# Camera quadcopter, 450 mm class

**Who it is for**
- Amateur pilots who film outdoors, crash now and then, and want to repair the aircraft themselves.
- A hobby brand sells it and has it made under contract: 10,000 a year.

**Flight**
- 450 mm between opposite motor shafts.
- At most 1,500 g ready to fly with the supplied cameras.
- Payload 400 g in all, supplied cameras, mounts and video link included. Full thrust at least 1.8 times the weight at that load.
- 12 minutes in hover with the supplied cameras, at about 150 W, with a fifth of the pack left.
- Holds its position by satellite and compass.
- The pilot can tell nose from tail at 50 m.

**Filming**
- Steady footage, with the camera aimed anywhere from level to 70° down.
- At least 30 mm between camera and ground at any tilt.

**Handling**
- With propellers off, it fits a case of 400 x 400 x 250 mm inside.
- Survives a 3 g landing on two of its feet, on grass.
- Propellers change by hand, arms and legs with hand tools and no soldering.
- Set up over USB without undoing a screw.

**Must take**
- The brand's 11.1 V, 4,000 mAh pack: 138 x 46 x 26 mm, 306 g, XT60 plug.
- An action camera, 62 x 44 x 24 mm and 100 g, with two 3 mm mounting fingers for an M5 screw.
- A 22 x 22 mm live-view camera with M2 side holes.

**Cost**
- At most €180 ex works, without pack and cameras.

**Maker**
- A contract manufacturer with machining, sheet metal, board assembly, moulding, casting and printing. Extrusions, composites, rubber, springs and coatings come from outside suppliers.

---

## What payload, landing and pack demand

I budget 1,330 g with the supplied cameras. Cameras, mounts and video link take about 180 g of the payload, so 220 g remains and the heaviest take-off is 1,550 g.

- Hover at full payload: 1.55 x 9.81 / 4 = 3.8 N per rotor. Times 1.8, each rotor must reach 6.8 N.
- Landing at 3 g on two feet: 1.55 x 9.81 x 3 / 2 = 23 N per leg.
- Usable energy: 11.1 V x 4 Ah x 0.8 = 35.5 Wh. At 150 W that lasts 14 minutes.

## Choices that set the layout

| Question | Chosen | Rejected, and why |
|---|---|---|
| Propeller | 254 mm, with 64 mm between neighbouring tips | 203 mm: hover power rises roughly as 1/diameter, to 188 W and 11 minutes. 305 mm: tips only 13 mm apart |
| Pack | Strapped on top | Between the plates: the flight controller already takes 20 of the 35 mm there, and the pack needs 26 |
| Power distribution | Copper on the lower plate | A separate board or harness: one more piece, more joints, more cost |
| Camera mount | Fork on rubber dampers, tilted by hand | Motorised gimbal: two or three more motors and a board add cost |
| Arms | One moulded truss | Carbon tube: needs a clamp, a motor mount and a foot as well. 40,000 arms a year pay for a mould |

The arms stand at 45° to the flight direction, which leaves front and rear clear for cameras and receiver. White arms mark the nose and red ones the tail, all from one mould.

## Turning the propellers, and keeping them on

At 7,900 rpm a thrust coefficient of 0.088 gives 0.088 x 1.2 x 131.7² x 0.254⁴ = 7.6 N. The propeller then takes 0.115 N m.

The motor is a 920 rpm/V outrunner, 0.0104 N m/A. It gives 0.10 N m steadily at 10 A and 0.15 N m at 15 A, from a 20 A speed controller. Full speed therefore exceeds the steady rating and is for short climbs. Hover takes 0.05 N m.

Each shaft runs in two 4 x 9 x 4 bearings, 16 mm apart between centres. Thrust pulls the shaft up, so an E-clip and washer under the lower bearing pass it to a shoulder in the motor base.

The propellers screw on by hand. Studs are right-handed on the anticlockwise motors and left-handed on the clockwise ones, so air drag tightens them. Braking would unscrew them, so the motors freewheel to slow down.

## Arms, plates and legs as one frame

An arm's two rails are about 3 mm wide and 11 mm deep. Where the gusset over the posts ends, 147 mm from the motor's axis, the thrust bends them by 7.6 x 147 = 1,117 N mm, or about 10 MPa. That is little for glass-filled polyamide; crashes are the harder case. Open triangles let the propeller's wash reach the speed controller held underneath.

Four screws hold the arm's root to the upper plate, and two posts stand on the lower one. Two pegs under the posts locate the arm.

The leg shares the two lower screws. It levers about the plate's edge, 61.5 mm from the centre, so each screw sees 23 x 82.7 / 6.5 / 2 = 146 N. The posts therefore get 5.7 mm inserts, against 4 mm above, and the screws carry 6 mm washers.

A foot under each motor reaches 15 mm below the lower plate. It keeps the hub off the ground when legs, camera mount and video antenna are off.

## Hanging the camera

The fork's pivot is 39 mm below the lower plate's top, and the camera reaches 55 mm from the pivot. With that top 128.6 mm up, 35 mm remains at any tilt. The camera meets the fork only at 83.5° either way. A pin through each damper catches the carrier if the rubber lets go.

## A compass beside 46 A

A single lead with 46 A, 50 mm from the compass, would give 2 x 10⁻⁷ x 46 / 0.05 = 184 µT, several times the earth's field. So satellite receiver and compass stand on an 80 mm mast, the compass sits on the side away from the pack's leads, and the two leads cross in their loop so that their fields largely cancel. Unequal pegs and a flat on the rod fix the compass's heading.

## Materials and processes

| Pieces | Material | Process | What it asks of the shape |
|---|---|---|---|
| Arm | PA6-GF30 | Moulded | Upright walls with draft; a side core for the foot's windows |
| Leg | PA6, tough in landings | Moulded | Parted in the plane of its bow |
| Plates | FR4, 1.6 mm | Drilled and routed boards | Flat, round-cornered windows |
| Motor base, bell cap | Aluminium 6061-T6 | Turned, then milled | The cap's fits cut in one chucking |
| Bell ring | Steel S235 | Turned from tube | Plain bore |
| Shaft | Stainless 420 | Headed, rolled, ground | Journal and cap seat ground in one setting |
| Propeller | PA6-GF30 | Moulded over its nut | Blunt blade edges |
| Cases; lamp cover | ABS; clear PC | Moulded | Ports open at the seam |
| Satellite receiver's shells | ASA, for sunlight | Moulded | Split at the rim |
| Mast head and foot | Aluminium A380 | Die-cast, drilled | Draft on pegs and holes |
| Camera bracket, carrier | Aluminium 5052-H32 | Stamped | One thickness |
| Camera fork | PA6-GF30 | Moulded | Hollow neck |
| Battery pad | EPDM | Die-cut | Flat |

Bearings, wound stators, magnets, radio, video link, cameras, dampers and plugs are bought.

## Leads, assembly and repair

Supply and signal leads pass between an arm's posts to its speed controller. Three phases go on by 3.5 mm plugs. The main plug hangs beside the front right arm, where both halves can be gripped. The status lamp's case under the tail also holds the USB socket.

Motors and speed controllers go on the arms first. Legs, mast foot and camera mount go on the lower plate, then the arms, electronics, upper plate, mast, pack and propellers. The pack slides under its strap until the aircraft balances.

A leg comes off with two screws. For an arm, the upper plate's 16 screws come out, then two below and four at the motor. The phases unplug, and the ties and tape round the arm are cut.

## Check against the brief

| Target | Verdict |
|---|---|
| 450 mm between shafts | Met: 2 x 225 |
| 1,500 g | Met by estimate: 1,330 g |
| 1.8 times the weight at 400 g payload | Met by calculation at 11.1 V: 30.4 / 15.2 N = 2.0. Not shown on a sagging pack, where 1.8 takes 7,500 rpm; thrust to be measured there too |
| 12 minutes at about 150 W | Met by calculation: 14 minutes; hover's 13 A at 11.1 V is 144 W. At full payload, about 11 |
| Position hold | To be tested; leads dressed otherwise disturb the compass more, and a clip for their loop isn't in the model yet |
| Nose from tail at 50 m | To be tested |
| Steady footage | To be tested; dampers stop vibration, not the aircraft's tilting. Unless the brand's camera evens that out itself, a gimbal is needed |
| Level to 70° down | Met: 83.5° |
| 30 mm under the camera | Met: 35 mm |
| Case | Met: 358 x 358 x 225 mm, inside 400 x 400 x 250 mm |
| 3 g landing | To be tested |
| Repair without solder | Met, but an arm takes 22 screws |
| USB setup | Met: the socket opens at the rear of the lamp's case |
| Pack and camera interfaces | Met: strap round 46 x 26 mm, XT60 plug; 3.05 mm slots and an M5 screw for the 3 mm fingers; 22 mm between cheeks with M2 screws |
| €180 | Not costed; prices for pieces and assembly are needed before release. One arm mould, the wired plate, the hand-set fork and a case base used twice serve it |

Two risks stay open; the brand must be asked about both, and its answer isn't in yet. The motors' branches have no fuses, since one that opened would drop the aircraft; a short after a crash can therefore set a branch's leads alight if the main plug isn't pulled in time, so the manual must tell the pilot to disarm by radio after a crash and then pull that plug before anything else. Fuses well above the 15 A peak, which open only in a short, have to be worked out. The pack has no cut-off, so the controller watches its voltage, sounds a buzzer and lands. Left plugged in, the pack still drains; that takes a cut-off that acts only when disarmed.

design.py (build123d, millimetres) builds the pieces and their assembly, and ends with product, the parts list, where each made piece names the folder of its shop programs. Its other words: bodies: what moves as one, the first standing still; joins: how the copies of a body hold; joints: a tree, each at 0 in the pose drawn; stops: copies that meet at the end of a range; cables: drawn only; order: each copy with the way it comes from, and how far; show: about six seconds of the product at work; yearly: how many are made in a year; spec: the ratings, loads, sizes and flows of such a product; drives: what moves each axis; tools: tool points with their payload; balances: it walks, flies, swims or balances. Part 1 of 3:

FILE: design.py
import functools
import math

from build123d import *

# The airframe's own axes: u to the nose, v to its left, heights above the lower plate. An arm's: x outward from the hub, z from its top.

# Layout
REACH = 225
NOSE = 225  # heading in the product's frame
ARM_HEADINGS = (180, 270, 0, 90)  # front right, front left, rear left, rear right
HANDS = (1, -1, 1, -1)  # 1 turns anticlockwise from above
BLADE_HEADINGS = (65, 125, 90, 18)
LEG_H, PLATE_T, HUB_GAP, SEAT_STEP = 127, 1.6, 35, 1.2
DECK = LEG_H + PLATE_T
ARM_TOP = DECK + HUB_GAP + SEAT_STEP
DRAFT = 1  # of moulded walls that name no other

# Arm
ROOT_X, ROOT_HALF, ROOT_T, ROOT_R, EAR_X = 29.5, 12.3, 4.5, 6, 48
ROOT_HOLE_X, ROOT_HOLE = 44, (19, 13.6)
SEAT_X = 60.3
SHOULDER_X, SHOULDER_HALF, WAIST_X, WAIST_HALF = 80, 15.3, 150, 12
ARM_DEPTH, ARM_PARTING, RAIL, RIB, RAIL_ROUND = 11, -2, 3.1, 1.9, 1.5
NODE_X, NODE_PITCH, BAYS = 77, 21.5, 6
POST_X, POST_W, POST_GAP, WEB_T, WEB_DEPTH, SKIN = 55, 7.4, 14, 2.2, 17, 2.8
GUSSET_R, CHEEK_T = (10, 18), 2.5
POST_FOOT = -SEAT_STEP - HUB_GAP
UPPER_HOLES = [(x, side * y) for x, y in ((34.5, 8), (53.5, 11.5)) for side in (1, -1)]
LOWER_HOLES = [(POST_X, 10.5), (POST_X, -10.5)]
INSERT_KNURL, INSERT_BITE, INSERT_L, POST_INSERT_L = 3.9, 0.4, 4, 5.7  # M2.5 heat-set inserts; the hole is smaller than the knurl by its bite
INSERT_HOLE = INSERT_KNURL - INSERT_BITE
INSERT_ROOM, INSERT_BOSS = 1, (6.6, 6)  # room for the melt under each insert, and the bosses of the inner two
POST_PEGS, POST_PEG_D, PEG_L = [(52.7, 13.3), (52.7, -13.3)], 2, 1.5  # they locate the arm in the lower plate
POST_CORE_D, POST_CORE_DEPTH = 3, 15.5  # cores that thin the posts
PAD_R, PAD_RIM, PAD_FLOOR, PAD_T, RAMP = 20, 2.2, -3, 3.5, (198, 210)
PAD_CLIP_HOLE, PAD_VENT_D, PAD_VENT_Y = 8.4, 7, 13.5
MOTOR_HOLES = [(span / 2 * math.cos(math.radians(a)), span / 2 * math.sin(math.radians(a))) for span, a in ((16, 45), (19, 135), (16, 225), (19, 315))]  # 16 x 19 motor pattern, M3
FOOT_H, FOOT_TOP, FOOT_SOLE, FOOT_T = 53, (206, 240), (207, 221.5), (5.2, 3.9)
FOOT_WINDOWS = [[(211, -8), (211.3, -28.5), (227.5, -23.5), (233.8, -8)], [(211.3, -33.5), (211.6, -48.5), (218.3, -48.5), (225.5, -29.3)]]

# Leg: x outward from the hub, z from the lower plate's underside
LEG_W, LEG_FLANGE, LEG_WEB = 10.6, 1.9, 2.4
LEG_BACK = [(68, -0.4), (110, -23.5), (139.5, -73), (149, -LEG_H)]
LEG_BELLY = [(139.5, -LEG_H), (128.5, -68), (98.5, -31), (66, -18), (50, -9)]
LEG_EYE, LEG_SLOT, LEG_PIN_HOLE = ((71, -11), (14.5, 10.5), -25), ((95, -21.3), (21, 8), -29), ((81.7, -14.7), 3.6)
LEG_NOTCH = ((84.4, -8.6), (5, 2), 61)
LEG_BAYS = [(0.012, 0.305), (0.355, 0.6), (0.645, 0.965)]  # shares of the bow
LEG_CORE, LEG_POCKET = [(52.5, -3.2), (66.5, -2.4), (62, -8), (62, -13.6), (52.5, -8.2)], ((80.5, -20), (9, 2.8), -22)
SHOE_T, SHOE_X, SHOE_HALF, SHOE_WAIST, SHOE_TIP, SHOE_RIB = 4, (33, 61.5), 15, 44, 4.5, 3.2
SHOE_SPARE_HOLES = [(43, 7), (43, -7)]
SHOE_PEGS, SHOE_PEG_HOLE, SHOE_PEG_LOBE, SHOE_PEG_GRIP = [(48.5, 10), (48.5, -10)], 3, 1.8, 0.15  # four lobes crush in each hole and hold the leg until it is screwed
LEG_SCREW_L, LEG_WASHER = 12, (6, 0.5)

# Plates
TAB_U, TAB_HALF, TAB_CHAMFER, DECK_HALF = 90, 28.5, 4.5, 58.5
END_WINDOW_U, END_WINDOW = 45, (11, 33)
LEFT_WINDOW_V, RIGHT_WINDOW_V, SIDE_WINDOW = 41, -46, (32, 12)
TAB_SLOT_U, TAB_SLOT_V, TAB_SLOT = 69, 17, (30, 4.5)
MID_SLOT, MID_SIDE_SLOT, MID_SLOT_V = (38, 4.5), (28, 4.5), 9
ROOT_WINDOW_X, ROOT_WINDOW = 49.5, (13, 9)
ARM_PAD_X, ARM_PAD_Y = 37, 6.5
XT60_U = -3.5
BATTERY_PADS = [(XT60_U + 7, -33.5), (XT60_U - 7, -33.5)]  # plus, minus
MODULE_PADS = [(-19.5, 5.5), (-19.5, -5.5)]
VIDEO_PADS = [(-21, 48.5), (-21, 53.5)]
TOP_TIP, TOP_TIP_HALF, TOP_WAIST, TOP_HOLE_D = 60, 15.5, 45.5, 28
TOP_OVAL_X, TOP_OVAL = 43.3, (20, 10.5)
TOP_INNER_V, TOP_INNER, STRAP_SLOT_V, STRAP_SLOT = 21.8, (27.5, 8.6), 38.3, (28.5, 4.8)
TOP_SMALL_D, TOP_SMALL_R = 3.2, (23.7, 31)
M2_CLEAR, M25_CLEAR, M3_CLEAR, PEG_PLAY = 2.2, 2.8, 3.3, 0.1

# Motor, 2212 at 920 rpm/V: z from the pad's floor
BELL_D, RING_ID, RING_Z = 28, 26, (5.2, 22.4)
BASE_D, BASE_T, BASE_CHAMFER = 27.6, 4.5, 1.2
BASE_VENT_D, BASE_VENT_R, LEAD_NOTCH_W = 4.5, 10, 6.4
TUBE_D, TUBE_COLLAR_D, TUBE_BORE = 11, 12.6, 8
BEARING, BEARING_FIT = (4, 9, 4), 0.008  # 684 with shields, in an N7 seat with retaining compound
BEARING_RING_D, RACEWAY = 5.6, (0.3, 1.2)  # depth and width of the balls' track
STATOR_D, STACK, STACK_Z, TEETH, YOKE_D, TOOTH_W, TOOTH_TIP, END_TURNS = 22, 12, 8, 12, 13.4, 1.8, 0.8, 2
TUBE_TOP = STACK_Z + STACK
POLES, MAGNET_T, MAGNET_ARC, GLUE = 14, 1.5, 20, 0.03
CAP_FINGER_L, POCKET_PLAY = 1.5, 0.4  # the fingers between the magnets, and the degrees of play that they leave each
CAP_SPIGOT_Z = TUBE_TOP - CAP_FINGER_L
CAP_RECESS_D, CAP_CEILING, CAP_EDGE_Z, CAP_CONE_Z, PROP_SEAT_Z, PROP_SEAT_D = 23.4, 22.6, 24, 25, 27, 12
PUTTY_T, PUTTY_Z, PUTTY_ARC = 0.8, (5.6, 7.6), 25  # each bell is balanced to G6.3, 0.2 g mm; the dab's place and size differ from bell to bell
CAP_VENTS, CAP_VENT_D, CAP_VENT_R, CAP_CHAMFER = 6, 4.2, 9, 0.8
SHAFT_PRESS, SPIGOT_PRESS, LEAD_IN = 0.03, 0.05, 0.3  # plain fits against shoulders, so that the bell runs true
STUD_D, STUD_THREAD_Z, STUD_TOP = 6, 29.5, 39.5  # M6, left-handed on the clockwise motors
SHAFT_END, SHAFT_STUB_D, SHAFT_STEP_D, SHAFT_COLLAR_D, SHAFT_COLLAR_Z = -2.4, 3.85, 5.4, 8, 21
END_PLAY = 0.15  # set by the choice of washer, 0.4 to 0.6 thick
WASHER_D, WASHER_T, CLIP_GROOVE_D, CLIP_D, CLIP_T = 5.6, 0.5, 3.2, 7, 0.6  # DIN 6799 clip

# Propeller, 254 x 114: z from its seat
PROP_R, PROP_PITCH = 127, 114
BLADE_LAND = 0.9  # the blades' edges are blunt so that the mould fills
HUB_D, HUB_WIDEST, HUB_H, HUB_TOP_D, HUB_BORE = 16, 4.5, 15, 11.6, 7
# radius, leading edge, trailing edge, height of the chord, thickness, share of the full pitch angle
BLADE = [(4, 5.5, 5.5, 4.5, 4, 0), (10, 7, 7, 4.7, 3.8, 0.08), (18, 10, 12, 6, 3.2, 0.38), (26, 11.6, 17.5, 7.9, 2.8, 0.62), (34, 12, 19.5, 9, 2.6, 0.8), (46, 11.4, 17.2, 9.4, 2.5, 0.97),
         (60, 10.3, 14.4, 9.5, 2.4, 1), (76, 9, 11.8, 9.5, 2.2, 1), (92, 7.8, 9.6, 9.5, 2, 1), (106, 6.7, 7.8, 9.5, 1.8, 1), (118, 5.7, 6.4, 9.5, 1.6, 1), (PROP_R, 4.4, 5, 9.5, 1.4, 1)]
AEROFOIL = [(0, 0), (0.06, 0.48), (0.16, 0.84), (0.32, 1), (0.55, 0.84), (0.8, 0.43), (1, 0)]  # share of the chord, share of the crown
DOME_D, DOME_H, DOME_R = 10.6, 4.5, 5.4
NUT_D, NUT_Z, NUT_GROOVE_D, NUT_GROOVE_W, NUT_DRILL, NUT_DRILL_DEPTH, NUT_TAP_DEPTH = 8.6, 4, 7.8, 2, 5, 12, 10.2

# Speed controller: x along the arm, z from the back of its board
ESC_X, ESC_BOARD, ESC_T = 141, (42, 22), 1.6
ESC_SUPPLY_PADS, ESC_SIGNAL_PAD, ESC_CAP_PITCH = [(-18, 8.2), (-18, -8.2)], (-19, 4.7), 2.5
SPREADER, SPREADER_T, GAP_PAD_T = (36, 19), 0.76, 0.5
CAN_D, CAN_L, CAN_LEAD = 6.3, 11, 0.6
BULLET_D, SOCKET_D, SOCKET_L, SOCKET_X, SOCKET_PITCH, BULLET_IN, BULLET_OUT = 3.5, 4.4, 10, 16, 7, 6, 8  # 3.5 mm bullets
SLEEVE_X, SLEEVE_CROWN, SLEEVE_T = (-31, 25), 9.7, 0.3
ESC_Z = -ARM_DEPTH - SLEEVE_T - SPREADER_T - GAP_PAD_T
ESC_BOTTOM = ESC_Z - ESC_T - SOCKET_D - SLEEVE_T
TIE_W, TIE_T, TIE_HEAD = 3.6, 1.1, (6.2, 4.6, 5.4)
LEAD_TIE_W, LEAD_TIE_T, LEAD_TIE_HEAD, LEAD_TIE_X, RAIL_TIE_X = 2.5, 0.9, (4.2, 3, 4), 186, 79.5
TAPE_WRAP_X, SHORT_WRAP_X, LEAD_TAPE_X, TAPE_WRAP_T = (125, 150), (120, 138), (99, 108), 0.3
CLOTH_TAPE = [(62, -0.2), (98, -0.2), (98, -9.5), (77, -9.5), (75, -5), (64, -5)]  # on the flank of the rear left arm

# Cases: the flight controller's, and the one that power module and status lamp share. A port: its heading, place along the wall, width and height
CONTROLLER, MODULE = (47, 33, 17), (39, 27, 11)
HEADER_PORT, HOOD_X, PLUG_KEY = (15.8, 7.8), 30, 0.8  # ribs in a hood over each header meet a servo plug that is turned over
GH_OFFSET, GH_MOUTH, PUCK_WAYS, LAMP_WAYS = 8.5, 13.9, 6, 7  # the sockets of the puck and the lamp
GH_PITCH, GH_PIN, GH_Z, GH_SOCKET, GH_IN, GH_OUT = 1.25, 0.4, 1.6, (4.05, 4.25), 3, 3.5  # JST GH, side entry
USB, USB_MOUTH = (5, 7.5, 2.45), 18.2  # USB micro-B socket
LAMP_AT, LAMP_LEAD_X, LAMP_PAD_Y, BOOT_BUTTON = (-68, -7), 4, 8.5, (6, 6)  # under the rear tab
CONTROLLER_PORTS = [(0, 0, *HEADER_PORT), (180, 0, *HEADER_PORT), (270, GH_OFFSET, 11, 6), (90, GH_OFFSET, 12.2, 6)]
MODULE_PORTS, LAMP_PORTS = [(0, 0, 11, 3)], [(180, 0, 7.8, 3), (270, LAMP_LEAD_X, 2.6, 2.8)]
PORT_DRAFT, PORT_PLAY = 3, 0.2  # the ports widen toward the seam, since the mould's halves shut on each other along their edges
CASE_WALL, CASE_R, CASE_INSET, CASE_BOARD_T, CASE_LIP, BOARD_GAP = 1.3, 3.5, 5.1, 1, 1, 0.7
BOARD_SEAT, HEAD_SEAT, HEAD_WELL, SCREW_CLEAR, PILOT_D, PILOT_DEPTH, BOSS_D = 3.2, 2.2, 4.6, 2.4, 1.8, 5.2, 4.6  # for 2.2 x 6.5 tapping screws
BOARD_HOLE, SPIGOT_D, SPIGOT_L = 4, 3.8, 0.7  # the covers' bosses locate in the boards
CASE_SEAM = BOARD_SEAT + CASE_BOARD_T
MODULE_LAMP, ROOF_HOLE = (7.2, -6), 2.5
PIN_PITCH, PIN_W, PIN_COLUMNS, PIN_ROW_X, HEADER_X, PLUG_L = 2.54, 0.64, 6, 18.5, 20.4, 14  # 2.54 mm servo headers
MOTOR_COLUMNS, SUPPLY_COLUMN, RADIO_COLUMN, BUZZER_COLUMN = (3, 2, 5, 4), 2, 1, 3
PIN_L, PIN_HOLE, PLUG_SUNK, CONTACT_GRIP = 6, 1, 7, 0.03
MODULE_U, MODULE_PAD_X = -48, 15.5
MODULE_WIRES = (3.6, -3.6, 0)  # plus, minus, 5 V lead
CONTROLLER_PAD, FOAM_T, TAPE, TAPE_T = (30, 42), 3, (16, 6), 1

# Satellite receiver and mast
MAST_U, MAST_D, MAST_L, MAST_BORE, MAST_SOCKET_D, MAST_DEPTH = 67, 4, 80, 4.1, 6.4, 9  # 4 mm rod
MAST_FLAT, MAST_FLAT_L, MAST_FLAT_PLAY = 1.2, 3, 0.03  # a flat at each end of the rod keys it in its fittings
MAST_PEGS, MAST_PEG_D = [(0, 10), (0, -8)], 3  # under the puck and under the foot; unequal, so that the compass can only look forward
PUCK_D, PUCK_H, PUCK_SEAM, PUCK_FLAT_D, PUCK_SHOULDER, PUCK_BELLY = 50, 13, 6, 30, (20, 11), (22, 1.7)
PUCK_BOARD_D, PUCK_SCREW_R, PUCK_PAD_X = 40, 16.4, 15
COMPASS = (-3, 13.5)  # on the side away from the battery's leads
BOOT_W, BOOT_IN, BOOT_OUT, GPS_CABLE_D = 5, 3.2, 3.5, 2.6
MAST_HEAD_D, MAST_HEAD_T, MAST_HEAD_H = 27, 1.8, 13
MAST_FOOT_T, MAST_FOOT_W, MAST_FOOT_H, MAST_FOOT_SPUR = 3, 9, 13, 19

# Battery, three cells of 4000 mAh
BATTERY_U, BATTERY_L, BATTERY_W, CELL_T, BATTERY_CAP = -13, 138, 45.4, 8.5, 15
WRAP_T, WRAP_X = 0.3, (-37, 54)
BATTERY_H = 3 * CELL_T + 2 * WRAP_T
BATTERY_PAD, BATTERY_PAD_T, SCREW_NOTCH = (80, 45), 4, 6.5  # solid rubber as wide as the pack; it keeps the cells 2.6 above the screws' heads
BATTERY_Z = HUB_GAP + PLATE_T + BATTERY_PAD_T
STRAP_W, STRAP_T, STRAP_LAP = 24, 1.8, 2.2
XT60, XT60_PITCH, XT60_IN = (16, 16, 8.2), 7.2, 7  # XT60 plug
XT60_AT, XT60_HEADING = (13, -81, 5), -30  # it hangs free beside the front right arm, where both halves can be gripped
RIM_V = (RIGHT_WINDOW_V - SIDE_WINDOW[1] / 2 - DECK_HALF) / 2
PIGTAIL_TIE_ANGLE, PIGTAIL_TIE_HALF = 35, 8.7  # the tie that lashes the plug's leads to the plate's rim

# Small camera, its bracket and the video link
EYE_U, EYE_Z, EYE_TILT, EYE_BODY, EYE_LENS_D, EYE_LENS_L = 86, 14.5, 14, (12, 22, 22), 15, 13  # M12 lens, M2 side screws
BRACKET_T, BRACKET_R, BRACKET_BAR, BRACKET_CHEEK, BRACKET_TONGUE = 1.21, 1.21, 10, 9, 18
BUZZER_U, BUZZER_D, BUZZER_H, BRACKET_NOSE_D = 100, 14, 4, 15
SENDER_U, SENDER_V, SENDER, SENDER_TIE_U = 5, 50.5, (26, 9, 17), -6
AERIAL_AT, SMA_D = (11.5, 40.5), 6.35  # SMA socket
AERIAL_BOOT, AERIAL_STALK, AERIAL_HEAD, AERIAL_LEAN = (10.5, 17), (5, 14), (16, 13), 24
RECEIVER_U, RECEIVER = -79.5, (20, 40, 13)

# Action camera and its mount
DAMPER_GAP, DAMPER_BALL_D, DAMPER_NECK_D, DAMPER_BORE, DAMPER_HEAD = 6, 9, 4.5, 2, (7.5, 1.8)
DAMPERS = [(u, side * v) for u, v in ((78, 24), (22, 15)) for side in (1, -1)]  # in round holes of plate and carrier
DROP_PIN_D, DROP_PIN_NECK, DROP_DISC, DROP_PLAY = 1.8, 1.2, (8, 1), 1.5  # the pin through each damper catches the carrier if the rubber lets go
DROP_RIM_BORE, DROP_TONGUE_H, DROP_TONGUES, DROP_SLIT = 6, 0.6, 6, 0.3  # the rim of the pin's washer, and its tongues, which slope at 45 degrees
CARRIER_T, CARRIER = 1.9, [(85, 31), (62, 31), (40, 21.5), (15.5, 21.5)]
CARRIER_WINDOW_U, CARRIER_WINDOW, NUT_WAY_D = 70, (16, 15), 10  # a socket reaches the mast's nuts through the carrier
CARRIER_Z = -PLATE_T - DAMPER_GAP - CARRIER_T
FORK_U, FORK_DROP, FORK_TOP_L, FORK_NECK, FORK_WALL, FORK_SCREW_X = 42.5, 29.5, 30, 14.5, 2, 9.5  # prongs long enough to close on the fingers
FORK_W, PRONG_R, FINGER_T, FINGER_PITCH, FINGER_GAP, PIVOT_D, PIVOT_DROP = 15.8, 7.5, 3, 6.2, 3.05, 5.3, 9  # two-finger action camera mount, M5
NUT_BOSS_D, NUT_BOSS_L, PIVOT_NUT = 12.6, 4, (8, 4.7)
CRUSH_RIB_D, CRUSH_ACROSS = 1, 7.85  # six ribs keep the nut in its pocket
FORK_PILOT, THUMB_L, THUMB_COLLAR, THUMB_HEAD = (2.45, 8.6), 20, (10, 26), (20, 13)  # the knob stands beyond the camera's side
CAMERA, CAMERA_TILT, CAMERA_LENS = (24, 62, 44), 14, (6, 22, 24)
TILT_LIMIT = 83.5  # where the camera meets the fork

# Leads over their insulation: 12, 16, 20 and 26 AWG
MAIN_LEAD, BRANCH_LEAD, PHASE_LEAD, THIN_LEAD, CORE_PITCH, BEND = 4.2, 2.6, 1.8, 1.3, 1.4, 3.3
PHASE_WINDOW_X, PHASE_WINDOW_Y = 194.5, (5.6, 2.8, -4)
BALANCE_PLUG, MENU_PLUG = (4, 2.5, 8, 12.3, 4), (2, 1.5, 4.7, 4.5, 3.4)  # ways, pitch, length, width, height
PLUG_LOOP, OVER_CONTROLLER = 6.8, 24


def slope(height, angle=DRAFT):
    return height * math.tan(math.radians(angle))


def inset(face, distance, height):
    """The outline of a face of lines and arcs, drawn in by a distance and lifted to a height."""
    edges = face.outer_wire().order_edges()
    turn = math.copysign(1, sum((e @ (k / 4)).cross(e @ ((k + 1) / 4)).Z for e in edges for k in range(4)))
    inward = lambda edge, at: Vector(0, 0, turn).cross(edge % at)
    lift, corners = Vector(0, 0, height), []
    for before, edge in zip(edges[-1:] + edges[:-1], edges):
        a, b = inward(before, 1), inward(edge, 0)
        corners.append(edge @ 0 + (a + b) * (distance / (1 + a.dot(b))) + lift)
    return Wire([Edge.make_line(p, q) if edge.geom_type == GeomType.LINE else Edge.make_three_point_arc(p, edge @ 0.5 + inward(edge, 0.5) * distance + lift, q)
                 for edge, p, q in zip(edges, corners, corners[1:] + corners[:1])])


def drafted(sketch, start, end, angle=DRAFT):
    """The prism of a flat outline from one height to another, narrowing on the way."""
    return Compound([Solid.make_loft([inset(face, 0, start), inset(face, slope(abs(end - start), angle), end)], ruled=True) for face in sketch.faces()])


def rod(diameter, start, end, angle=0):
    """A round rod between two heights; with an angle it narrows from the first to the second."""
    length, plane = abs(end - start), Plane((0, 0, start), (1, 0, 0), (0, 0, end - start))
    return Solid.make_cone(diameter / 2, diameter / 2 - slope(length, angle), length, plane) if angle else Solid.make_cylinder(diameter / 2, length, plane)


def peg(diameter, start, end, angle=0):
    """A rod with a lead-in at its end."""
    with BuildPart() as part:
        add(rod(diameter, start, end, angle))
        chamfer(part.edges().group_by(Axis.Z)[-1 if end > start else 0], LEAD_IN)
    return part.part


def spun(*points):
    """The half section of a round piece, from (radius, height) points."""
    with BuildSketch(Plane.XZ) as section:
        Polygon(*points, align=None)
    return section.sketch


def rounded(points, radius):
    with BuildSketch() as outline:
        Polygon(*points, align=None)
        fillet(outline.vertices(), radius)
    return outline.sketch


def slab(length, width, radius):
    with BuildSketch() as outline:
        RectangleRounded(length, width, radius)
    return outline.sketch


def oblong(at, size, angle=0, more=0):
    with BuildSketch() as outline, Locations(at):
        SlotOverall(size[0] + 2 * more, size[1] + 2 * more, rotation=angle)
    return outline.sketch


def mirrored(half):
    return half + [(x, -y) for x, y in reversed(half)]


def turned(point, angle):
    c, s = math.cos(math.radians(angle)), math.sin(math.radians(angle))
    return (point[0] * c - point[1] * s, point[0] * s + point[1] * c, *point[2:])


ON_FLOOR = (Align.CENTER, Align.CENTER, Align.MIN)
CORNERS = [heading - NOSE for heading in ARM_HEADINGS]  # the arms' headings on the airframe

# ---------------------------------------------------------------- frame

# The arm's flank: a convex arc from the shoulder, then a concave one through the waist to the motor pad.
WAIST_R = ((REACH - WAIST_X) ** 2 + WAIST_HALF**2 - PAD_R**2) / (2 * (PAD_R - WAIST_HALF))
SHOULDER_R = ((WAIST_X - SHOULDER_X) ** 2 + (SHOULDER_HALF - WAIST_HALF) ** 2) / (2 * (SHOULDER_HALF - WAIST_HALF)) - WAIST_R
FLANK_TURN = SHOULDER_X + (WAIST_X - SHOULDER_X) * SHOULDER_R / (SHOULDER_R + WAIST_R)
FLANK_END = WAIST_X + (REACH - WAIST_X) * WAIST_R / (WAIST_R + PAD_R)
POST_IN, POST_OUT, ROOT_UNDER, PAD_UNDER = POST_X - POST_W / 2, POST_X + POST_W / 2, -SEAT_STEP - ROOT_T, PAD_FLOOR - PAD_T


def arm_half(x):
    if x < FLANK_TURN:
        return SHOULDER_HALF - SHOULDER_R + math.sqrt(SHOULDER_R**2 - max(x - SHOULDER_X, 0) ** 2)
    return WAIST_HALF + WAIST_R - math.sqrt(WAIST_R**2 - (x - WAIST_X) ** 2)


def arm_outline():
    with BuildSketch() as plan:
        with BuildLine():
            Line((ROOT_X, ROOT_HALF), (ROOT_X, -ROOT_HALF))
            for side in (1, -1):
                Polyline((ROOT_X, side * ROOT_HALF), (EAR_X - 1.5, side * ROOT_HALF), (EAR_X + 1.5, side * SHOULDER_HALF), (SHOULDER_X, side * SHOULDER_HALF))
                ThreePointArc(*[(x, side * arm_half(x)) for x in (SHOULDER_X, (SHOULDER_X + FLANK_TURN) / 2, FLANK_TURN)])
                ThreePointArc(*[(x, side * arm_half(x)) for x in (FLANK_TURN, WAIST_X, FLANK_END)])
            ThreePointArc((FLANK_END, arm_half(FLANK_END)), (REACH + PAD_R, 0), (FLANK_END, -arm_half(FLANK_END)))
        make_face()
        fillet([v for v in plan.vertices() if v.X < ROOT_X + 1], ROOT_R)
        fillet([v for v in plan.vertices() if abs(v.X - EAR_X) < 2], 2.5)
    return plan.sketch


def arm_side():
    tip, knee = REACH + PAD_R + 1, POST_OUT + 0.9 + GUSSET_R[1]
    with BuildSketch(Plane.XZ) as side:
        with BuildLine():
            inner = JernArc((POST_IN - 1 - GUSSET_R[0], ROOT_UNDER), (1, 0), GUSSET_R[0], -87)
            outer = JernArc((knee, -ARM_DEPTH), (-1, 0), GUSSET_R[1], 84)
            Polyline(inner @ 0, (ROOT_X - 1, ROOT_UNDER), (ROOT_X - 1, -SEAT_STEP), (SEAT_X, -SEAT_STEP), (SEAT_X + 0.2, 0), (RAMP[0], 0), (REACH, -SEAT_STEP), (tip, -SEAT_STEP),
                     (tip, PAD_UNDER), (RAMP[1], PAD_UNDER), (RAMP[0], -ARM_DEPTH), outer @ 0)
            Polyline(outer @ 1, (POST_OUT, POST_FOOT), (POST_IN, POST_FOOT), inner @ 1)
        make_face()
        fillet([v for v in side.vertices() if v.X in RAMP and v.Y < -1], 8)
    return side.sketch


def truss_windows():
    """Triangles between the centre rib, the crossing ribs and the rails, as wide as they are under the arm."""
    rail = lambda x: (x, arm_half(x) - RAIL + RIB / 2)
    nodes = [(NODE_X + k * NODE_PITCH, 0) for k in range(BAYS + 1)]
    rails = [rail(x - NODE_PITCH / 2) for x, _ in nodes]
    triangles = [((rails[0][0], 0), nodes[0], rails[0]), (rails[-1], (nodes[-1][0] - 0.5, 0.6), rail(nodes[-1][0] + 2.5))]
    triangles += [t for k in range(BAYS) for t in ((nodes[k], nodes[k + 1], rails[k + 1]), (rails[k], nodes[k], rails[k + 1]))]
    with BuildSketch() as windows:
        for corners in triangles:
            add(Face(inset(Face(Wire.make_polygon(corners)), RIB / 2 - slope(ARM_DEPTH + 0.5), 0)))
        fillet(windows.vertices(), 0.8)
        mirror(about=Plane.XZ)
    return windows.sketch


def pad_hollows():
    """The motor's recess and the holes in its floor."""
    holes = [((0, 0), PAD_CLIP_HOLE, FOOT_WINDOWS[0][0][1] - 0.5), *[((0, y), PAD_VENT_D, PAD_UNDER) for y in (PAD_VENT_Y, -PAD_VENT_Y)], *[(at, M3_CLEAR + 0.1, PAD_UNDER) for at in MOTOR_HOLES]]
    return [Pos(REACH) * rod(2 * (PAD_R - PAD_RIM), 1, PAD_FLOOR, 8), *[Pos(REACH + x, y) * rod(d, PAD_FLOOR, end, 0.5) for (x, y), d, end in holes]]


def insert_seat(mouth, length, way, reach):
    """The hole of a heat-set insert, with its lead-in. It steps down to a thinner core, which goes on to the depth of reach."""
    floor = mouth + way * (length + INSERT_ROOM)
    return [rod(INSERT_HOLE + 2 * LEAD_IN, mouth, mouth + way * LEAD_IN, 45), rod(INSERT_HOLE, mouth, floor), rod(POST_CORE_D, floor, mouth + way * reach, 0.5)]


def root_hollows():
    """The oval in the root and the seats of the upper inserts."""
    with BuildSketch() as oval, Locations((ROOT_HOLE_X, 0)):
        Ellipse(ROOT_HOLE[0] / 2, ROOT_HOLE[1] / 2)
    with BuildSketch() as narrower, Locations((ROOT_HOLE_X, 0)):
        Ellipse(ROOT_HOLE[0] / 2 - slope(ROOT_T, 2), ROOT_HOLE[1] / 2 - slope(ROOT_T, 2))
    hollows = [Solid.make_loft([Pos(Z=-SEAT_STEP) * oval.wire(), Pos(Z=ROOT_UNDER) * narrower.wire()], ruled=True)]
    return hollows + [Pos(x, y) * hollow for x, y in UPPER_HOLES for hollow in insert_seat(-SEAT_STEP, INSERT_L, -1, POST_CORE_DEPTH if x > POST_IN else INSERT_BOSS[1])]


def foot_windows():
    """The outlines of the foot's windows, in the plane of its side."""
    return Sketch([rounded(corners, 2).face() for corners in FOOT_WINDOWS])


@functools.cache
def make_arm():
    plan, below, cheek, gap = arm_outline(), POST_FOOT - 1, SHOULDER_HALF - CHEEK_T, POST_GAP / 2
    web = (POST_OUT + 0.3 - WEB_T, POST_OUT + 0.3)
    with BuildPart() as arm:
        add(drafted(plan, ARM_PARTING, below))
        add(drafted(plan, ARM_PARTING, 0.5, 14))
        extrude(arm_side(), amount=PAD_R + 1, both=True, mode=Mode.INTERSECT)
        lower_rim = [e for e in arm.edges() if e.bounding_box().max.Z < PAD_UNDER + 0.01 and e.bounding_box().min.X > POST_OUT + 0.5 and e.bounding_box().size.X > 0.1]
        fillet(lower_rim, RAIL_ROUND)
        # two posts with thin cheeks and a web; the supply leads pass between them
        inside = [(web[0], gap), (POST_IN - 0.2, gap), (POST_IN - 0.2, ROOT_HALF - 2), (ROOT_X, ROOT_HALF - 2)]
        add(drafted(rounded(mirrored(inside), 0.9), below, ROOT_UNDER, 0.5), mode=Mode.SUBTRACT)
        add(drafted(Pos(POST_X) * slab(2 * POST_W, POST_GAP, 1), below, -WEB_DEPTH, 0.5), mode=Mode.SUBTRACT)
        for end, top in ((SHOULDER_X + 5, -ARM_DEPTH), (NODE_X - NODE_PITCH / 2 - RIB / 2, -SKIN)):
            add(drafted(rounded(mirrored([(end, cheek), (web[1], cheek)]), 0.9), below, top, 0.5), mode=Mode.SUBTRACT)
        add(drafted(truss_windows(), -ARM_DEPTH - 0.5, 0.5), mode=Mode.SUBTRACT)
        with BuildPart() as foot:
            for (x0, x1), thick, z in zip((FOOT_TOP, FOOT_SOLE), FOOT_T, (PAD_UNDER, -FOOT_H)):
                with BuildSketch(Plane.XY.offset(z)), Locations(((x0 + x1) / 2, 0)):
                    Rectangle(x1 - x0, thick)
            loft(ruled=True)
            fillet(foot.edges().group_by(Axis.Z)[0].filter_by(Axis.Y), 3)
            add(Plane.XZ * drafted(foot_windows(), -FOOT_T[0] / 2, FOOT_T[0] / 2), mode=Mode.SUBTRACT)
        with Locations(*UPPER_HOLES[:2]):
            add(rod(INSERT_BOSS[0], ROOT_UNDER, -SEAT_STEP - INSERT_BOSS[1], DRAFT))
        add(pad_hollows() + root_hollows(), mode=Mode.SUBTRACT)
        with Locations(*LOWER_HOLES):
            add(insert_seat(POST_FOOT, POST_INSERT_L, 1, POST_CORE_DEPTH), mode=Mode.SUBTRACT)
        with Locations(*POST_PEGS):
            add(peg(POST_PEG_D, POST_FOOT, POST_FOOT - PEG_L))
    return arm.part


def leg_outline():
    with BuildSketch() as bow:
        with BuildLine():
            Polyline(LEG_BELLY[2], *LEG_BELLY[3:], (LEG_BELLY[-1][0], LEG_BACK[0][1]), *LEG_BACK[:2])
            ThreePointArc(*LEG_BACK[1:])
            Line(LEG_BACK[-1], LEG_BELLY[0])
            ThreePointArc(*LEG_BELLY[:3])
        make_face()
        fillet(bow.vertices().group_by(Axis.Y)[0], 3)
        fillet([v for v in bow.vertices() if LEG_BELLY[-1][0] + 1 < v.X < LEG_BACK[1][0] + 1], 8)
    return bow.sketch


def leg_pockets():
    """Three long pockets between the flanges, parted by cross ribs, and two short ones among the windows."""
    back, belly = Edge.make_three_point_arc(*LEG_BACK[1:]), Edge.make_three_point_arc(*LEG_BELLY[:3])

    def across(share):
        outer, inner = back @ share, belly.closest_points(back @ share)[0]
        flange = (inner - outer).normalized() * LEG_FLANGE
        return outer + flange, inner - flange

    with BuildSketch() as pockets:
        for start, end in LEG_BAYS:
            (a, b), (c, d), (e, f) = across(start), across((start + end) / 2), across(end)
            with BuildLine():
                ThreePointArc(a, c, e)
                ThreePointArc(e, (e + f) / 2 + (back % end) * (e - f).length * 0.35, f)
                ThreePointArc(f, d, b)
                ThreePointArc(b, (a + b) / 2 - (back % start) * (a - b).length * 0.35, a)
            make_face()
        add([rounded(LEG_CORE, 1), oblong(*LEG_POCKET)])
    return pockets.sketch


@functools.cache
def make_leg():
    half = LEG_W / 2
    with BuildPart() as leg:
        with BuildPart(mode=Mode.PRIVATE) as bow:
            add(drafted(leg_outline(), 0, half))
            add(drafted(leg_pockets(), half, LEG_WEB / 2, 2), mode=Mode.SUBTRACT)
            fillet(bow.edges().filter_by_position(Axis.Z, LEG_WEB / 2 - 0.01, LEG_WEB / 2 + 0.01), 0.6)
            for opening in (LEG_EYE, LEG_SLOT, LEG_NOTCH):
                add(drafted(oblong(*opening), half, 0), mode=Mode.SUBTRACT)
            add(Pos(*LEG_PIN_HOLE[0]) * rod(LEG_PIN_HOLE[1], half, 0, DRAFT), mode=Mode.SUBTRACT)
            add(drafted(rounded([(SHOE_X[0] + 1, -1), (SHOE_X[0] + 1, -SHOE_T - 1), (LEG_BELLY[-1][0] + 1.5, LEG_BELLY[-1][1] + 0.5), (LEG_BELLY[-1][0] + 1.5, -1)], 0.5), 0, SHOE_RIB / 2))
        add(Plane.XZ * bow.part)
        # the shoe that the arm's two lower screws hold
        with BuildPart() as shoe:
            with BuildSketch() as plan:
                Polygon((SHOE_X[1], 0), (SHOE_X[1] - slope(SHOE_HALF), -SHOE_HALF), (SHOE_WAIST, 0.5 - SHOE_HALF), (SHOE_X[0] + slope(SHOE_TIP), -SHOE_TIP), (SHOE_X[0], 0), align=None)
                fillet([v for v in plan.vertices() if v.Y < -1], 2)
            extrude(amount=2 * SHOE_T, dir=(0, 0, -1))
            split(bisect_by=Plane((0, LOWER_HOLES[1][1], -SHOE_T), z_dir=(0, slope(1, 0.6), 1)))
        mirror(about=Plane.XZ)
        with Locations(*LOWER_HOLES, *SHOE_SPARE_HOLES):
            add(rod(M25_CLEAR, 0, -SHOE_T - 0.5), mode=Mode.SUBTRACT)
        with Locations(*SHOE_PEGS), PolarLocations((SHOE_PEG_HOLE + SHOE_PEG_GRIP - SHOE_PEG_LOBE) / 2, 4):
            add(peg(SHOE_PEG_LOBE, 0, PEG_L))
    return leg.part


def lower_plate_outline():
    corner = TAB_HALF + DECK_HALF
    half = [(TAB_U, TAB_HALF - TAB_CHAMFER), (TAB_U - TAB_CHAMFER, TAB_HALF), (corner - TAB_HALF, TAB_HALF), (corner - DECK_HALF, DECK_HALF)]
    with BuildSketch() as plate:
        Polygon(*mirrored(half + [(-u, v) for u, v in reversed(half)]), align=None)
        fillet([v for v in plate.vertices() if abs(v.Y) > DECK_HALF - 1], 12)
        fillet([v for v in plate.vertices() if abs(v.X) > DECK_HALF - 1], 2)
        with Locations((END_WINDOW_U, 0), (-END_WINDOW_U, 0)):
            RectangleRounded(*END_WINDOW, 2, mode=Mode.SUBTRACT)
        with Locations((0, LEFT_WINDOW_V), (0, RIGHT_WINDOW_V)):
            RectangleRounded(*SIDE_WINDOW, 2, mode=Mode.SUBTRACT)
        with GridLocations(2 * TAB_SLOT_U, 2 * TAB_SLOT_V, 2, 2):
            SlotOverall(*TAB_SLOT, mode=Mode.SUBTRACT)
        SlotOverall(*MID_SLOT, mode=Mode.SUBTRACT)
        with Locations((0, MID_SLOT_V), (0, -MID_SLOT_V)):
            SlotOverall(*MID_SIDE_SLOT, mode=Mode.SUBTRACT)
        with PolarLocations(ROOT_WINDOW_X, 4, 45):
            RectangleRounded(*ROOT_WINDOW, 1.2, mode=Mode.SUBTRACT)
    return plate.sketch


def upper_plate_outline():
    with BuildSketch() as plate:
        with BuildLine():
            for corner in CORNERS:
                Line(turned((TOP_TIP, -TOP_TIP_HALF), corner), turned((TOP_TIP, TOP_TIP_HALF), corner))
                ThreePointArc(turned((TOP_TIP, TOP_TIP_HALF), corner), turned((TOP_WAIST, 0), corner + 45), turned((TOP_TIP, -TOP_TIP_HALF), corner + 90))
        make_face()
        fillet(plate.vertices(), 2)
        with PolarLocations(TOP_OVAL_X, 4, 45):
            SlotOverall(*TOP_OVAL, mode=Mode.SUBTRACT)
        for radius, size in ((TOP_INNER_V, TOP_INNER), (STRAP_SLOT_V, STRAP_SLOT)):
            with PolarLocations(radius, 4):
                SlotOverall(*size, rotation=90, mode=Mode.SUBTRACT)
        Circle(TOP_HOLE_D / 2, mode=Mode.SUBTRACT)
        for radius, start in zip(TOP_SMALL_R, (45, 0)):
            with PolarLocations(radius, 4, start):
                Circle(TOP_SMALL_D / 2, mode=Mode.SUBTRACT)
    return plate.sketch


def at_corners(places):
    return [turned(place, corner) for corner in CORNERS for place in places]


LOWER_PLATE_HOLES = [(at_corners(LOWER_HOLES), M25_CLEAR), (at_corners(POST_PEGS), POST_PEG_D + PEG_PLAY), (at_corners(SHOE_PEGS), SHOE_PEG_HOLE), (DAMPERS, DAMPER_NECK_D),
                     ([(MAST_U + u, v) for u, v in MAST_PEGS], MAST_PEG_D)]
UPPER_PLATE_HOLES = at_corners(UPPER_HOLES)


def bare_board(outline, thickness, holes=(), diameter=0):
    with BuildPart() as board:
        extrude(outline, thickness, dir=(0, 0, 1))
        if holes:
            with Locations(*holes):
                Hole(diameter / 2)
    return board.part


def make_lower_plate():
    with BuildPart() as plate:
        add(bare_board(lower_plate_outline(), PLATE_T))
        for places, diameter in LOWER_PLATE_HOLES:
            with Locations(*places):
                Hole(diameter / 2)
    return plate.part


def make_upper_plate():
    return bare_board(upper_plate_outline(), PLATE_T, UPPER_PLATE_HOLES, M25_CLEAR)


# ---------------------------------------------------------------- motor and propeller

BASE_VENTS = [turned((BASE_VENT_R, 0), angle) for angle in (0, 90, 270)]
CLIP_Z = -WASHER_T - CLIP_T


def make_motor_base():
    seat, bore, tube, c = (BEARING[1] - BEARING_FIT) / 2, TUBE_BORE / 2, TUBE_D / 2, LEAD_IN
    with BuildPart() as base:
        revolve(spun((seat + c, 0), (BASE_D / 2 - BASE_CHAMFER, 0), (BASE_D / 2, BASE_CHAMFER), (BASE_D / 2, BASE_T), (TUBE_COLLAR_D / 2, BASE_T), (TUBE_COLLAR_D / 2, STACK_Z), (tube, STACK_Z),
                     (tube, TUBE_TOP - c), (tube - c, TUBE_TOP), (seat + c, TUBE_TOP), (seat, TUBE_TOP - c), (seat, TUBE_TOP - BEARING[2]), (bore, TUBE_TOP - BEARING[2]),
                     (bore, BEARING[2]), (seat, BEARING[2]), (seat, c)), Axis.Z)
        with Locations(*MOTOR_HOLES):
            add(rod(3, 0, BASE_T), mode=Mode.SUBTRACT)  # tapped M3
        with Locations(*BASE_VENTS):
            add(rod(BASE_VENT_D, 0, BASE_T), mode=Mode.SUBTRACT)
        extrude(oblong((-BASE_VENT_R - 4, 0), (8 + LEAD_NOTCH_W, LEAD_NOTCH_W)), BASE_T, mode=Mode.SUBTRACT)  # way out for the phase leads
    return base.part


@functools.cache
def make_stator_core():
    with BuildPart() as core:
        with BuildSketch(Plane.XY.offset(STACK_Z)):
            Circle(STATOR_D / 2)
            Circle(STATOR_D / 2 - TOOTH_TIP, mode=Mode.SUBTRACT)
            with PolarLocations(STATOR_D / 2, TEETH, 180 / TEETH):
                Rectangle(4 * TOOTH_TIP, 1.4, mode=Mode.SUBTRACT)
            with PolarLocations((YOKE_D + STATOR_D) / 4 - 0.5, TEETH):
                Rectangle((STATOR_D - YOKE_D) / 2, TOOTH_W)
            Circle(YOKE_D / 2)
            Circle(TUBE_D / 2 + GLUE, mode=Mode.SUBTRACT)
        extrude(amount=STACK)
    return core.part


def make_stator_winding():
    inner, outer = YOKE_D / 2 + 0.2, STATOR_D / 2 - TOOTH_TIP - 0.35
    with BuildPart() as winding:
        with BuildPart(mode=Mode.PRIVATE) as coil:
            for radius, turns in ((inner, END_TURNS / 2), (outer, END_TURNS)):
                with BuildSketch(Plane.YZ.offset(radius)), Locations((0, STACK_Z + STACK / 2)):
                    RectangleRounded(2 * slope(radius, 180 / TEETH - 1), STACK + 2 * turns, 1.2)
            loft(ruled=True)
            with Locations((0, 0, STACK_Z)):
                Box(STATOR_D, TOOTH_W, STACK, align=ON_FLOOR, mode=Mode.SUBTRACT)
        with PolarLocations(0, TEETH):
            add(coil.part)
        revolve(spun((inner + 0.8, STACK_Z - END_TURNS - 0.2), (outer - 0.6, STACK_Z - END_TURNS - 0.2), (outer - 0.6, STACK_Z - 0.8), (inner + 0.8, STACK_Z - 0.8)), Axis.Z)  # the coils' links and star point
    return winding.part


def make_bell_ring():
    inner, outer, c = RING_ID / 2, BELL_D / 2, LEAD_IN
    with BuildPart() as ring:
        revolve(spun((inner, RING_Z[0]), (outer - c, RING_Z[0]), (outer, RING_Z[0] + c), (outer, RING_Z[1] - c), (outer - c, RING_Z[1]), (inner + c, RING_Z[1]), (inner, RING_Z[1] - c)), Axis.Z)
    return ring.part


def make_magnet():
    outer = RING_ID / 2 - GLUE
    with BuildPart() as magnet:
        revolve(spun((outer - MAGNET_T, STACK_Z), (outer, STACK_Z), (outer, TUBE_TOP), (outer - MAGNET_T, TUBE_TOP)), Axis.Z, MAGNET_ARC)
    return magnet.part


def make_balancing_putty():
    outer = RING_ID / 2
    with BuildPart() as putty:
        revolve(spun((outer, PUTTY_Z[0]), (outer, PUTTY_Z[1]), (outer - PUTTY_T, PUTTY_Z[1]), (outer - PUTTY_T, PUTTY_Z[0] + PUTTY_T)), Axis.Z, PUTTY_ARC)
    return putty.part


def make_bell_cap():
    """Its spigot is castellated: each magnet stands on the floor of a pocket, between two fingers."""
    bore, spigot, rim, seat, c = (STUD_D - SHAFT_PRESS) / 2, (RING_ID + SPIGOT_PRESS) / 2, BELL_D / 2, PROP_SEAT_D / 2, LEAD_IN
    with BuildPart() as cap:
        revolve(spun((bore, CAP_CEILING + c), (bore + c, CAP_CEILING), (CAP_RECESS_D / 2, CAP_CEILING), (CAP_RECESS_D / 2, CAP_SPIGOT_Z), (spigot - c, CAP_SPIGOT_Z), (spigot, CAP_SPIGOT_Z + c), (spigot, RING_Z[1]),
                     (rim - c, RING_Z[1]), (rim, RING_Z[1] + c), (rim, CAP_EDGE_Z - CAP_CHAMFER), (rim - CAP_CHAMFER, CAP_EDGE_Z), (seat + 0.5, CAP_CONE_Z), (seat, CAP_CONE_Z + 0.5), (seat, PROP_SEAT_Z), (bore, PROP_SEAT_Z)), Axis.Z)
        with PolarLocations(CAP_VENT_R, CAP_VENTS):
            add(rod(CAP_VENT_D, CAP_CEILING, PROP_SEAT_Z), mode=Mode.SUBTRACT)
        with BuildPart(mode=Mode.PRIVATE) as pocket:
            revolve(spun((seat, CAP_SPIGOT_Z), (rim, CAP_SPIGOT_Z), (rim, TUBE_TOP), (seat, TUBE_TOP)), Axis.Z, MAGNET_ARC + POCKET_PLAY)
        with PolarLocations(0, POLES, -POCKET_PLAY / 2):
            add(pocket.part, mode=Mode.SUBTRACT)
    return cap.part


def make_motor_shaft():
    """The bearings pass over the thinner stub onto the journal, which is ground in one setting with the cap's seat."""
    stub, journal, stud, c = SHAFT_STUB_D / 2, BEARING[0] / 2 - 0.005, STUD_D / 2, LEAD_IN
    groove, neck, step = (CLIP_Z - 0.05, -WASHER_T), (STUD_D - 0.65) / 2, TUBE_TOP + END_PLAY
    with BuildPart() as shaft:
        revolve(spun((0, SHAFT_END), (stub - c, SHAFT_END), (stub, SHAFT_END + c), (stub, groove[0]), (CLIP_GROOVE_D / 2, groove[0]), (CLIP_GROOVE_D / 2, groove[1]), (stub, groove[1]), (stub, 0), (journal, c / 3),
                     (journal, step), (SHAFT_STEP_D / 2, step), (SHAFT_STEP_D / 2, SHAFT_COLLAR_Z), (SHAFT_COLLAR_D / 2, SHAFT_COLLAR_Z), (SHAFT_COLLAR_D / 2, CAP_CEILING), (stud, CAP_CEILING),
                     (stud, STUD_THREAD_Z - 2), (neck, STUD_THREAD_Z - 1.2), (neck, STUD_THREAD_Z), (stud, STUD_THREAD_Z), (stud, STUD_TOP - 0.6), (stud - 0.6, STUD_TOP), (0, STUD_TOP)), Axis.Z)
    return shaft.part


def ring(inner, outer, start, end):
    with BuildPart() as part:
        revolve(spun((inner / 2, start), (outer / 2, start), (outer / 2, end), (inner / 2, end)), Axis.Z)
    return part.part


def raceway(radius, play):
    """The balls' track, as points of a section."""
    middle, half = BEARING[2] / 2, RACEWAY[1] / 2 - play
    return [(radius, middle - half), (radius - RACEWAY[0], middle - half), (radius - RACEWAY[0], middle + half), (radius, middle + half)]


def make_bearing_inner():
    inner, outer, width = BEARING[0] / 2, BEARING_RING_D / 2, BEARING[2]
    with BuildPart() as race:
        revolve(spun((inner, 0), (outer, 0), *raceway(outer, 0), (outer, width), (inner, width)), Axis.Z)
    return race.part


def make_bearing_outer():
    """With the balls and both shields."""
    inner, outer, width = BEARING_RING_D / 2 + 0.03, BEARING[1] / 2, BEARING[2]
    with BuildPart() as race:
        revolve(spun((inner, width - 0.3), (outer - 0.8, width - 0.3), (outer - 0.8, width), (outer, width), (outer, 0), (outer - 0.8, 0), (outer - 0.8, 0.3), (inner, 0.3), *raceway(inner, 0.02)), Axis.Z)
    return race.part


def make_thrust_washer():
    return ring(BEARING[0] + 0.1, WASHER_D, -WASHER_T, 0)


def make_clip():
    with BuildPart() as clip:
        with BuildSketch():
            Circle(CLIP_D / 2)
            Circle(CLIP_GROOVE_D / 2, mode=Mode.SUBTRACT)
            Polygon((0, 1.35), (1.2, 1.35), (4, 2), (4, -2), (1.2, -1.35), (0, -1.35), align=None, mode=Mode.SUBTRACT)
        extrude(amount=CLIP_T)
    return clip.part


def blade_chord(row, hand):
    """The middles of the trailing and the leading edge at one radius."""
    radius, lead, trail, height, _, share = row
    rise = math.tan(share * math.atan(PROP_PITCH / (2 * math.pi * radius)))
    return Vector(radius, -hand * trail, height - trail * rise), Vector(radius, hand * lead, height + lead * rise)


def blade_section(row, hand):
    """A flat-bottomed aerofoil with a narrow land at each edge."""
    trail, lead = blade_chord(row, hand)
    land, crown = Vector(0, 0, BLADE_LAND / 2), row[4] - BLADE_LAND
    back = [lead + (trail - lead) * along + land + Vector(0, 0, crown * high) for along, high in AEROFOIL]
    return Wire([Edge.make_spline(back, parameters=[along**0.7 for along, _ in AEROFOIL]), *Wire.make_polygon([trail + land, trail - land, lead - land, lead + land], close=False).edges()])


def propeller(hand):
    with BuildPart() as prop:
        with BuildSketch(Plane.XZ):
            with BuildLine():
                Polyline((HUB_TOP_D / 2, HUB_H), (0, HUB_H), (0, 0), (HUB_D / 2 - slope(HUB_WIDEST, 3), 0), (HUB_D / 2, HUB_WIDEST))
                TangentArc((HUB_D / 2, HUB_WIDEST), (HUB_TOP_D / 2, HUB_H), tangent=(-slope(1), 1))
            make_face()
        revolve(axis=Axis.Z)
        with PolarLocations(0, 2):
            add(Solid.make_loft([blade_section(row, hand) for row in BLADE]))
        add(rod(HUB_BORE + 2 * slope(NUT_Z), 0, NUT_Z, DRAFT), mode=Mode.SUBTRACT)
        revolve(spun((0, NUT_Z), *nut_shank(), (0, HUB_H)), Axis.Z, mode=Mode.SUBTRACT)
    return prop.part


@functools.cache
def make_propeller_ccw():
    return propeller(1)


@functools.cache
def make_propeller_cw():
    return propeller(-1)


def nut_shank():
    """The knurled shank that the propeller's hub is moulded round, with the groove that keys it."""
    return [(NUT_D / 2, NUT_Z), (NUT_D / 2, HUB_H - NUT_GROOVE_W), (NUT_GROOVE_D / 2, HUB_H - NUT_GROOVE_W), (NUT_GROOVE_D / 2, HUB_H)]


def make_dome_nut():
    floor = NUT_Z + NUT_DRILL_DEPTH
    with BuildPart() as nut:
        with BuildSketch(Plane.XZ):
            with BuildLine():
                Polyline((0, HUB_H + DOME_H), (0, floor + NUT_DRILL / 2 / slope(1, 70)), (NUT_DRILL / 2, floor), (NUT_DRILL / 2, NUT_Z + NUT_TAP_DEPTH), (STUD_D / 2, NUT_Z + NUT_TAP_DEPTH), (STUD_D / 2, NUT_Z), *nut_shank(), (DOME_D / 2, HUB_H))
                RadiusArc((0, HUB_H + DOME_H), (DOME_D / 2, HUB_H), DOME_R)
            make_face()
        revolve(axis=Axis.Z)
    return nut.part

# ---------------------------------------------------------------- speed controller

SOCKET_AT = [(SOCKET_X, k * SOCKET_PITCH, ESC_T + SOCKET_D / 2) for k in (-1, 0, 1)]


def make_esc_board():
    return bare_board(slab(*ESC_BOARD, 1.5), ESC_T)


def make_heat_spreader():
    return bare_board(slab(*SPREADER, 2), SPREADER_T)


def make_gap_pad():
    return bare_board(slab(*SPREADER, 2), GAP_PAD_T)


def make_capacitor():
    """Lies along -x from its sealed end, with both leads along +x."""
    with BuildPart() as can:
        with BuildSketch(Plane.YZ):
            Circle(CAN_D / 2)
        extrude(amount=-CAN_L)
        fillet(can.edges().filter_by(GeomType.CIRCLE), 0.5)
        with Locations((0, ESC_CAP_PITCH / 2), (0, -ESC_CAP_PITCH / 2)):
            Box(4, CAN_LEAD, CAN_LEAD, align=(Align.MIN, Align.CENTER, Align.CENTER))
    return can.part


def make_bullet_socket():
    with BuildPart() as socket:
        add(rod(SOCKET_D, 0, SOCKET_L))
        add(rod(BULLET_D - CONTACT_GRIP, SOCKET_L, SOCKET_L - BULLET_IN - 0.5), mode=Mode.SUBTRACT)
    return socket.part


def make_bullet_plug():
    with BuildPart() as plug:
        revolve(spun((0, -BULLET_IN), (BULLET_D / 2 - 0.5, -BULLET_IN), (BULLET_D / 2, 0.6 - BULLET_IN), (BULLET_D / 2, 0), (SOCKET_D / 2, 0), (SOCKET_D / 2, BULLET_OUT - 3), (1.4, BULLET_OUT), (0, BULLET_OUT)), Axis.Z)
    return plug.part


def make_esc_sleeve():
    """Shrunk on: it hugs the board's long edges and draws in behind both its ends."""
    top, end, edge, back = ESC_T + SOCKET_D, ESC_BOARD[0] / 2, ESC_BOARD[1] / 2, SPREADER[1] / 2

    def section(x, half, crown, wall):
        side = [(back + 0.05, -GAP_PAD_T - SPREADER_T), (back + 0.4, 0), (half, 0), (half, ESC_T), (half - 0.7, ESC_T), (crown, top - 1.2), (crown - 1.2, top)]
        return Plane.YZ * inset(Face(Wire.make_polygon(side + [(-y, z) for y, z in reversed(side)])), -wall, x)

    rows = [(SLEEVE_X[0], edge - 0.5, SLEEVE_CROWN - 0.2), (-end, edge, SLEEVE_CROWN), (end, edge, SLEEVE_CROWN), (SLEEVE_X[1], edge - 0.7, SLEEVE_CROWN - 0.3)]
    with BuildPart() as sleeve:
        for wall, mode in ((SLEEVE_T, Mode.ADD), (0, Mode.SUBTRACT)):
            add(Solid.make_loft([section(*row, wall) for row in rows], ruled=True), mode=mode)
    return sleeve.part


def cable_tie(bundle, width, thickness, head):
    """Drawn tight round an outline in the YZ plane, with its head on the upper corner at +y."""
    with BuildPart() as tie:
        inside = rounded(bundle, 0.3).wire()
        with BuildSketch(Plane.YZ):
            add(Face(inside.offset_2d(thickness)))
            add(Face(inside), mode=Mode.SUBTRACT)
        extrude(amount=width / 2, both=True)
        with Locations((0, max(y for y, _ in bundle) + thickness / 2, 0)):
            add(Rot(X=-90) * drafted(slab(head[0], head[2], 0.8), 0, head[1], 3))
    return tie.part


def arm_bundle(x):
    """The outline of the arm with the speed controller under it."""
    half, sleeve = arm_half(x), ESC_BOARD[1] / 2 + SLEEVE_T
    side = [(half - 0.3, 0), (half, ARM_PARTING + 0.5), (half, 1 - ARM_DEPTH), (sleeve + 0.1, ESC_Z - ESC_T - SLEEVE_T), (SLEEVE_CROWN + SLEEVE_T, ESC_BOTTOM)]
    return side + [(-y, z) for y, z in reversed(side)]


def make_arm_tie():
    return cable_tie(arm_bundle(ESC_X - TIE_W / 2), TIE_W, TIE_T, TIE_HEAD)


def tape_band(bundle, span, top=1):
    """Tape round an outline in the YZ plane, up to a height."""
    inside = rounded(bundle, 0.3).wire()
    with BuildPart() as band:
        with BuildSketch(Plane.YZ.offset(span[0])):
            add(Face(inside.offset_2d(TAPE_WRAP_T)))
            add(Face(inside), mode=Mode.SUBTRACT)
        extrude(amount=span[1] - span[0])
        split(bisect_by=Plane.XY.offset(top), keep=Keep.BOTTOM)
    return band.part


def make_tape_wrap():
    """Clear tape that holds the rear right speed controller in place of a tie."""
    return tape_band(arm_bundle(TAPE_WRAP_X[0]), TAPE_WRAP_X)


def make_short_wrap():
    """Clear tape beside the tie of the front right speed controller."""
    return tape_band(arm_bundle(SHORT_WRAP_X[0]), SHORT_WRAP_X)


def make_lead_tape():
    """Red tape that slings the supply leads under the rear left arm."""
    half, under = arm_half(LEAD_TAPE_X[0]), ESC_Z - ESC_T - BRANCH_LEAD - 0.2
    side = [(half, 0), (half, -ARM_DEPTH), (ESC_SUPPLY_PADS[0][1] + BRANCH_LEAD / 2, under)]
    return tape_band(side + [(-y, z) for y, z in reversed(side)], LEAD_TAPE_X, ARM_PARTING)


def make_cloth_tape():
    """Grey tape on the flank of the rear left arm."""
    flank = [drafted(arm_outline(), ARM_PARTING, -ARM_DEPTH), drafted(arm_outline(), ARM_PARTING, 0.5, 14)]
    with BuildPart() as tape:
        with Locations((0, -TAPE_WRAP_T)):
            add(flank)
        add(flank, mode=Mode.SUBTRACT)
        extrude(Plane.XZ * rounded(CLOTH_TAPE, 1), PAD_R, both=True, mode=Mode.INTERSECT)
    return tape.part


def make_rail_tie():
    """Round one rail of the front left arm."""
    outer, inner = SHOULDER_HALF, SHOULDER_HALF - RAIL - 0.3
    return cable_tie([(outer, 0.1), (outer, -ARM_DEPTH - 0.1), (inner, -ARM_DEPTH - 0.1), (inner, 0.1)], LEAD_TIE_W, LEAD_TIE_T, LEAD_TIE_HEAD)


def make_lead_tie():
    """Round one rail of the arm and the nearest phase lead."""
    half, under = arm_half(LEAD_TIE_X + LEAD_TIE_W / 2), ESC_Z - SOCKET_AT[0][2] - PHASE_LEAD / 2 - 0.1
    round_lead = [(SOCKET_PITCH + 0.4, under), (SOCKET_PITCH - 2.6, under), (SOCKET_PITCH - 2.6, under + PHASE_LEAD)]
    return cable_tie([(half, 0), (half, -ARM_DEPTH), *round_lead, (half - RAIL - 0.6, 0)], LEAD_TIE_W, LEAD_TIE_T, LEAD_TIE_HEAD)


# ---------------------------------------------------------------- flight controller, power module, status lamp and satellite receiver


def case_screws(case):
    return [(x * (case[0] / 2 - CASE_INSET), y * (case[1] / 2 - CASE_INSET)) for x in (1, -1) for y in (1, -1)]


def case_ports(case, ports):
    """Openings from the seam upward, through the cover's walls and the headers' hoods."""
    cuts = []
    for heading, offset, width, height in ports:
        wall = case[1 if heading % 180 else 0] / 2
        start, end = wall - 2 * CASE_WALL, (HOOD_X if (width, height) == HEADER_PORT else wall) + 0.5
        roof = Pos((start + end) / 2, offset) * slab(end - start, width + PORT_PLAY, 0.5)
        cuts.append(Rot(Z=heading) * drafted(roof, CASE_SEAM + height, CASE_SEAM - CASE_LIP, -PORT_DRAFT))
    return cuts


def hoods(end):
    """The guards round the flight controller's pins, from the seam up or down to a height."""
    mouth = HEADER_PORT[0] + PORT_PLAY + 2 * slope(HEADER_PORT[1], PORT_DRAFT)
    return drafted(slab(2 * HOOD_X, mouth + 2 * CASE_WALL, 1), CASE_SEAM, end, PORT_DRAFT)


def key_ribs(length):
    """Ribs along x that hang between the bevels of a row of servo plugs; z = 0 is the plugs' underside."""
    tip, roof, land = 3 * PIN_PITCH - PLUG_KEY + 0.3, HEADER_PORT[1], 0.2
    with BuildPart() as ribs:
        with BuildSketch(Plane.YZ), GridLocations(PIN_PITCH, 1, PIN_COLUMNS - 1, 1):
            Polygon((land, tip), (land + roof - tip, roof), (tip - roof - land, roof), (-land, tip), align=None)
        extrude(amount=length)
    return ribs.part
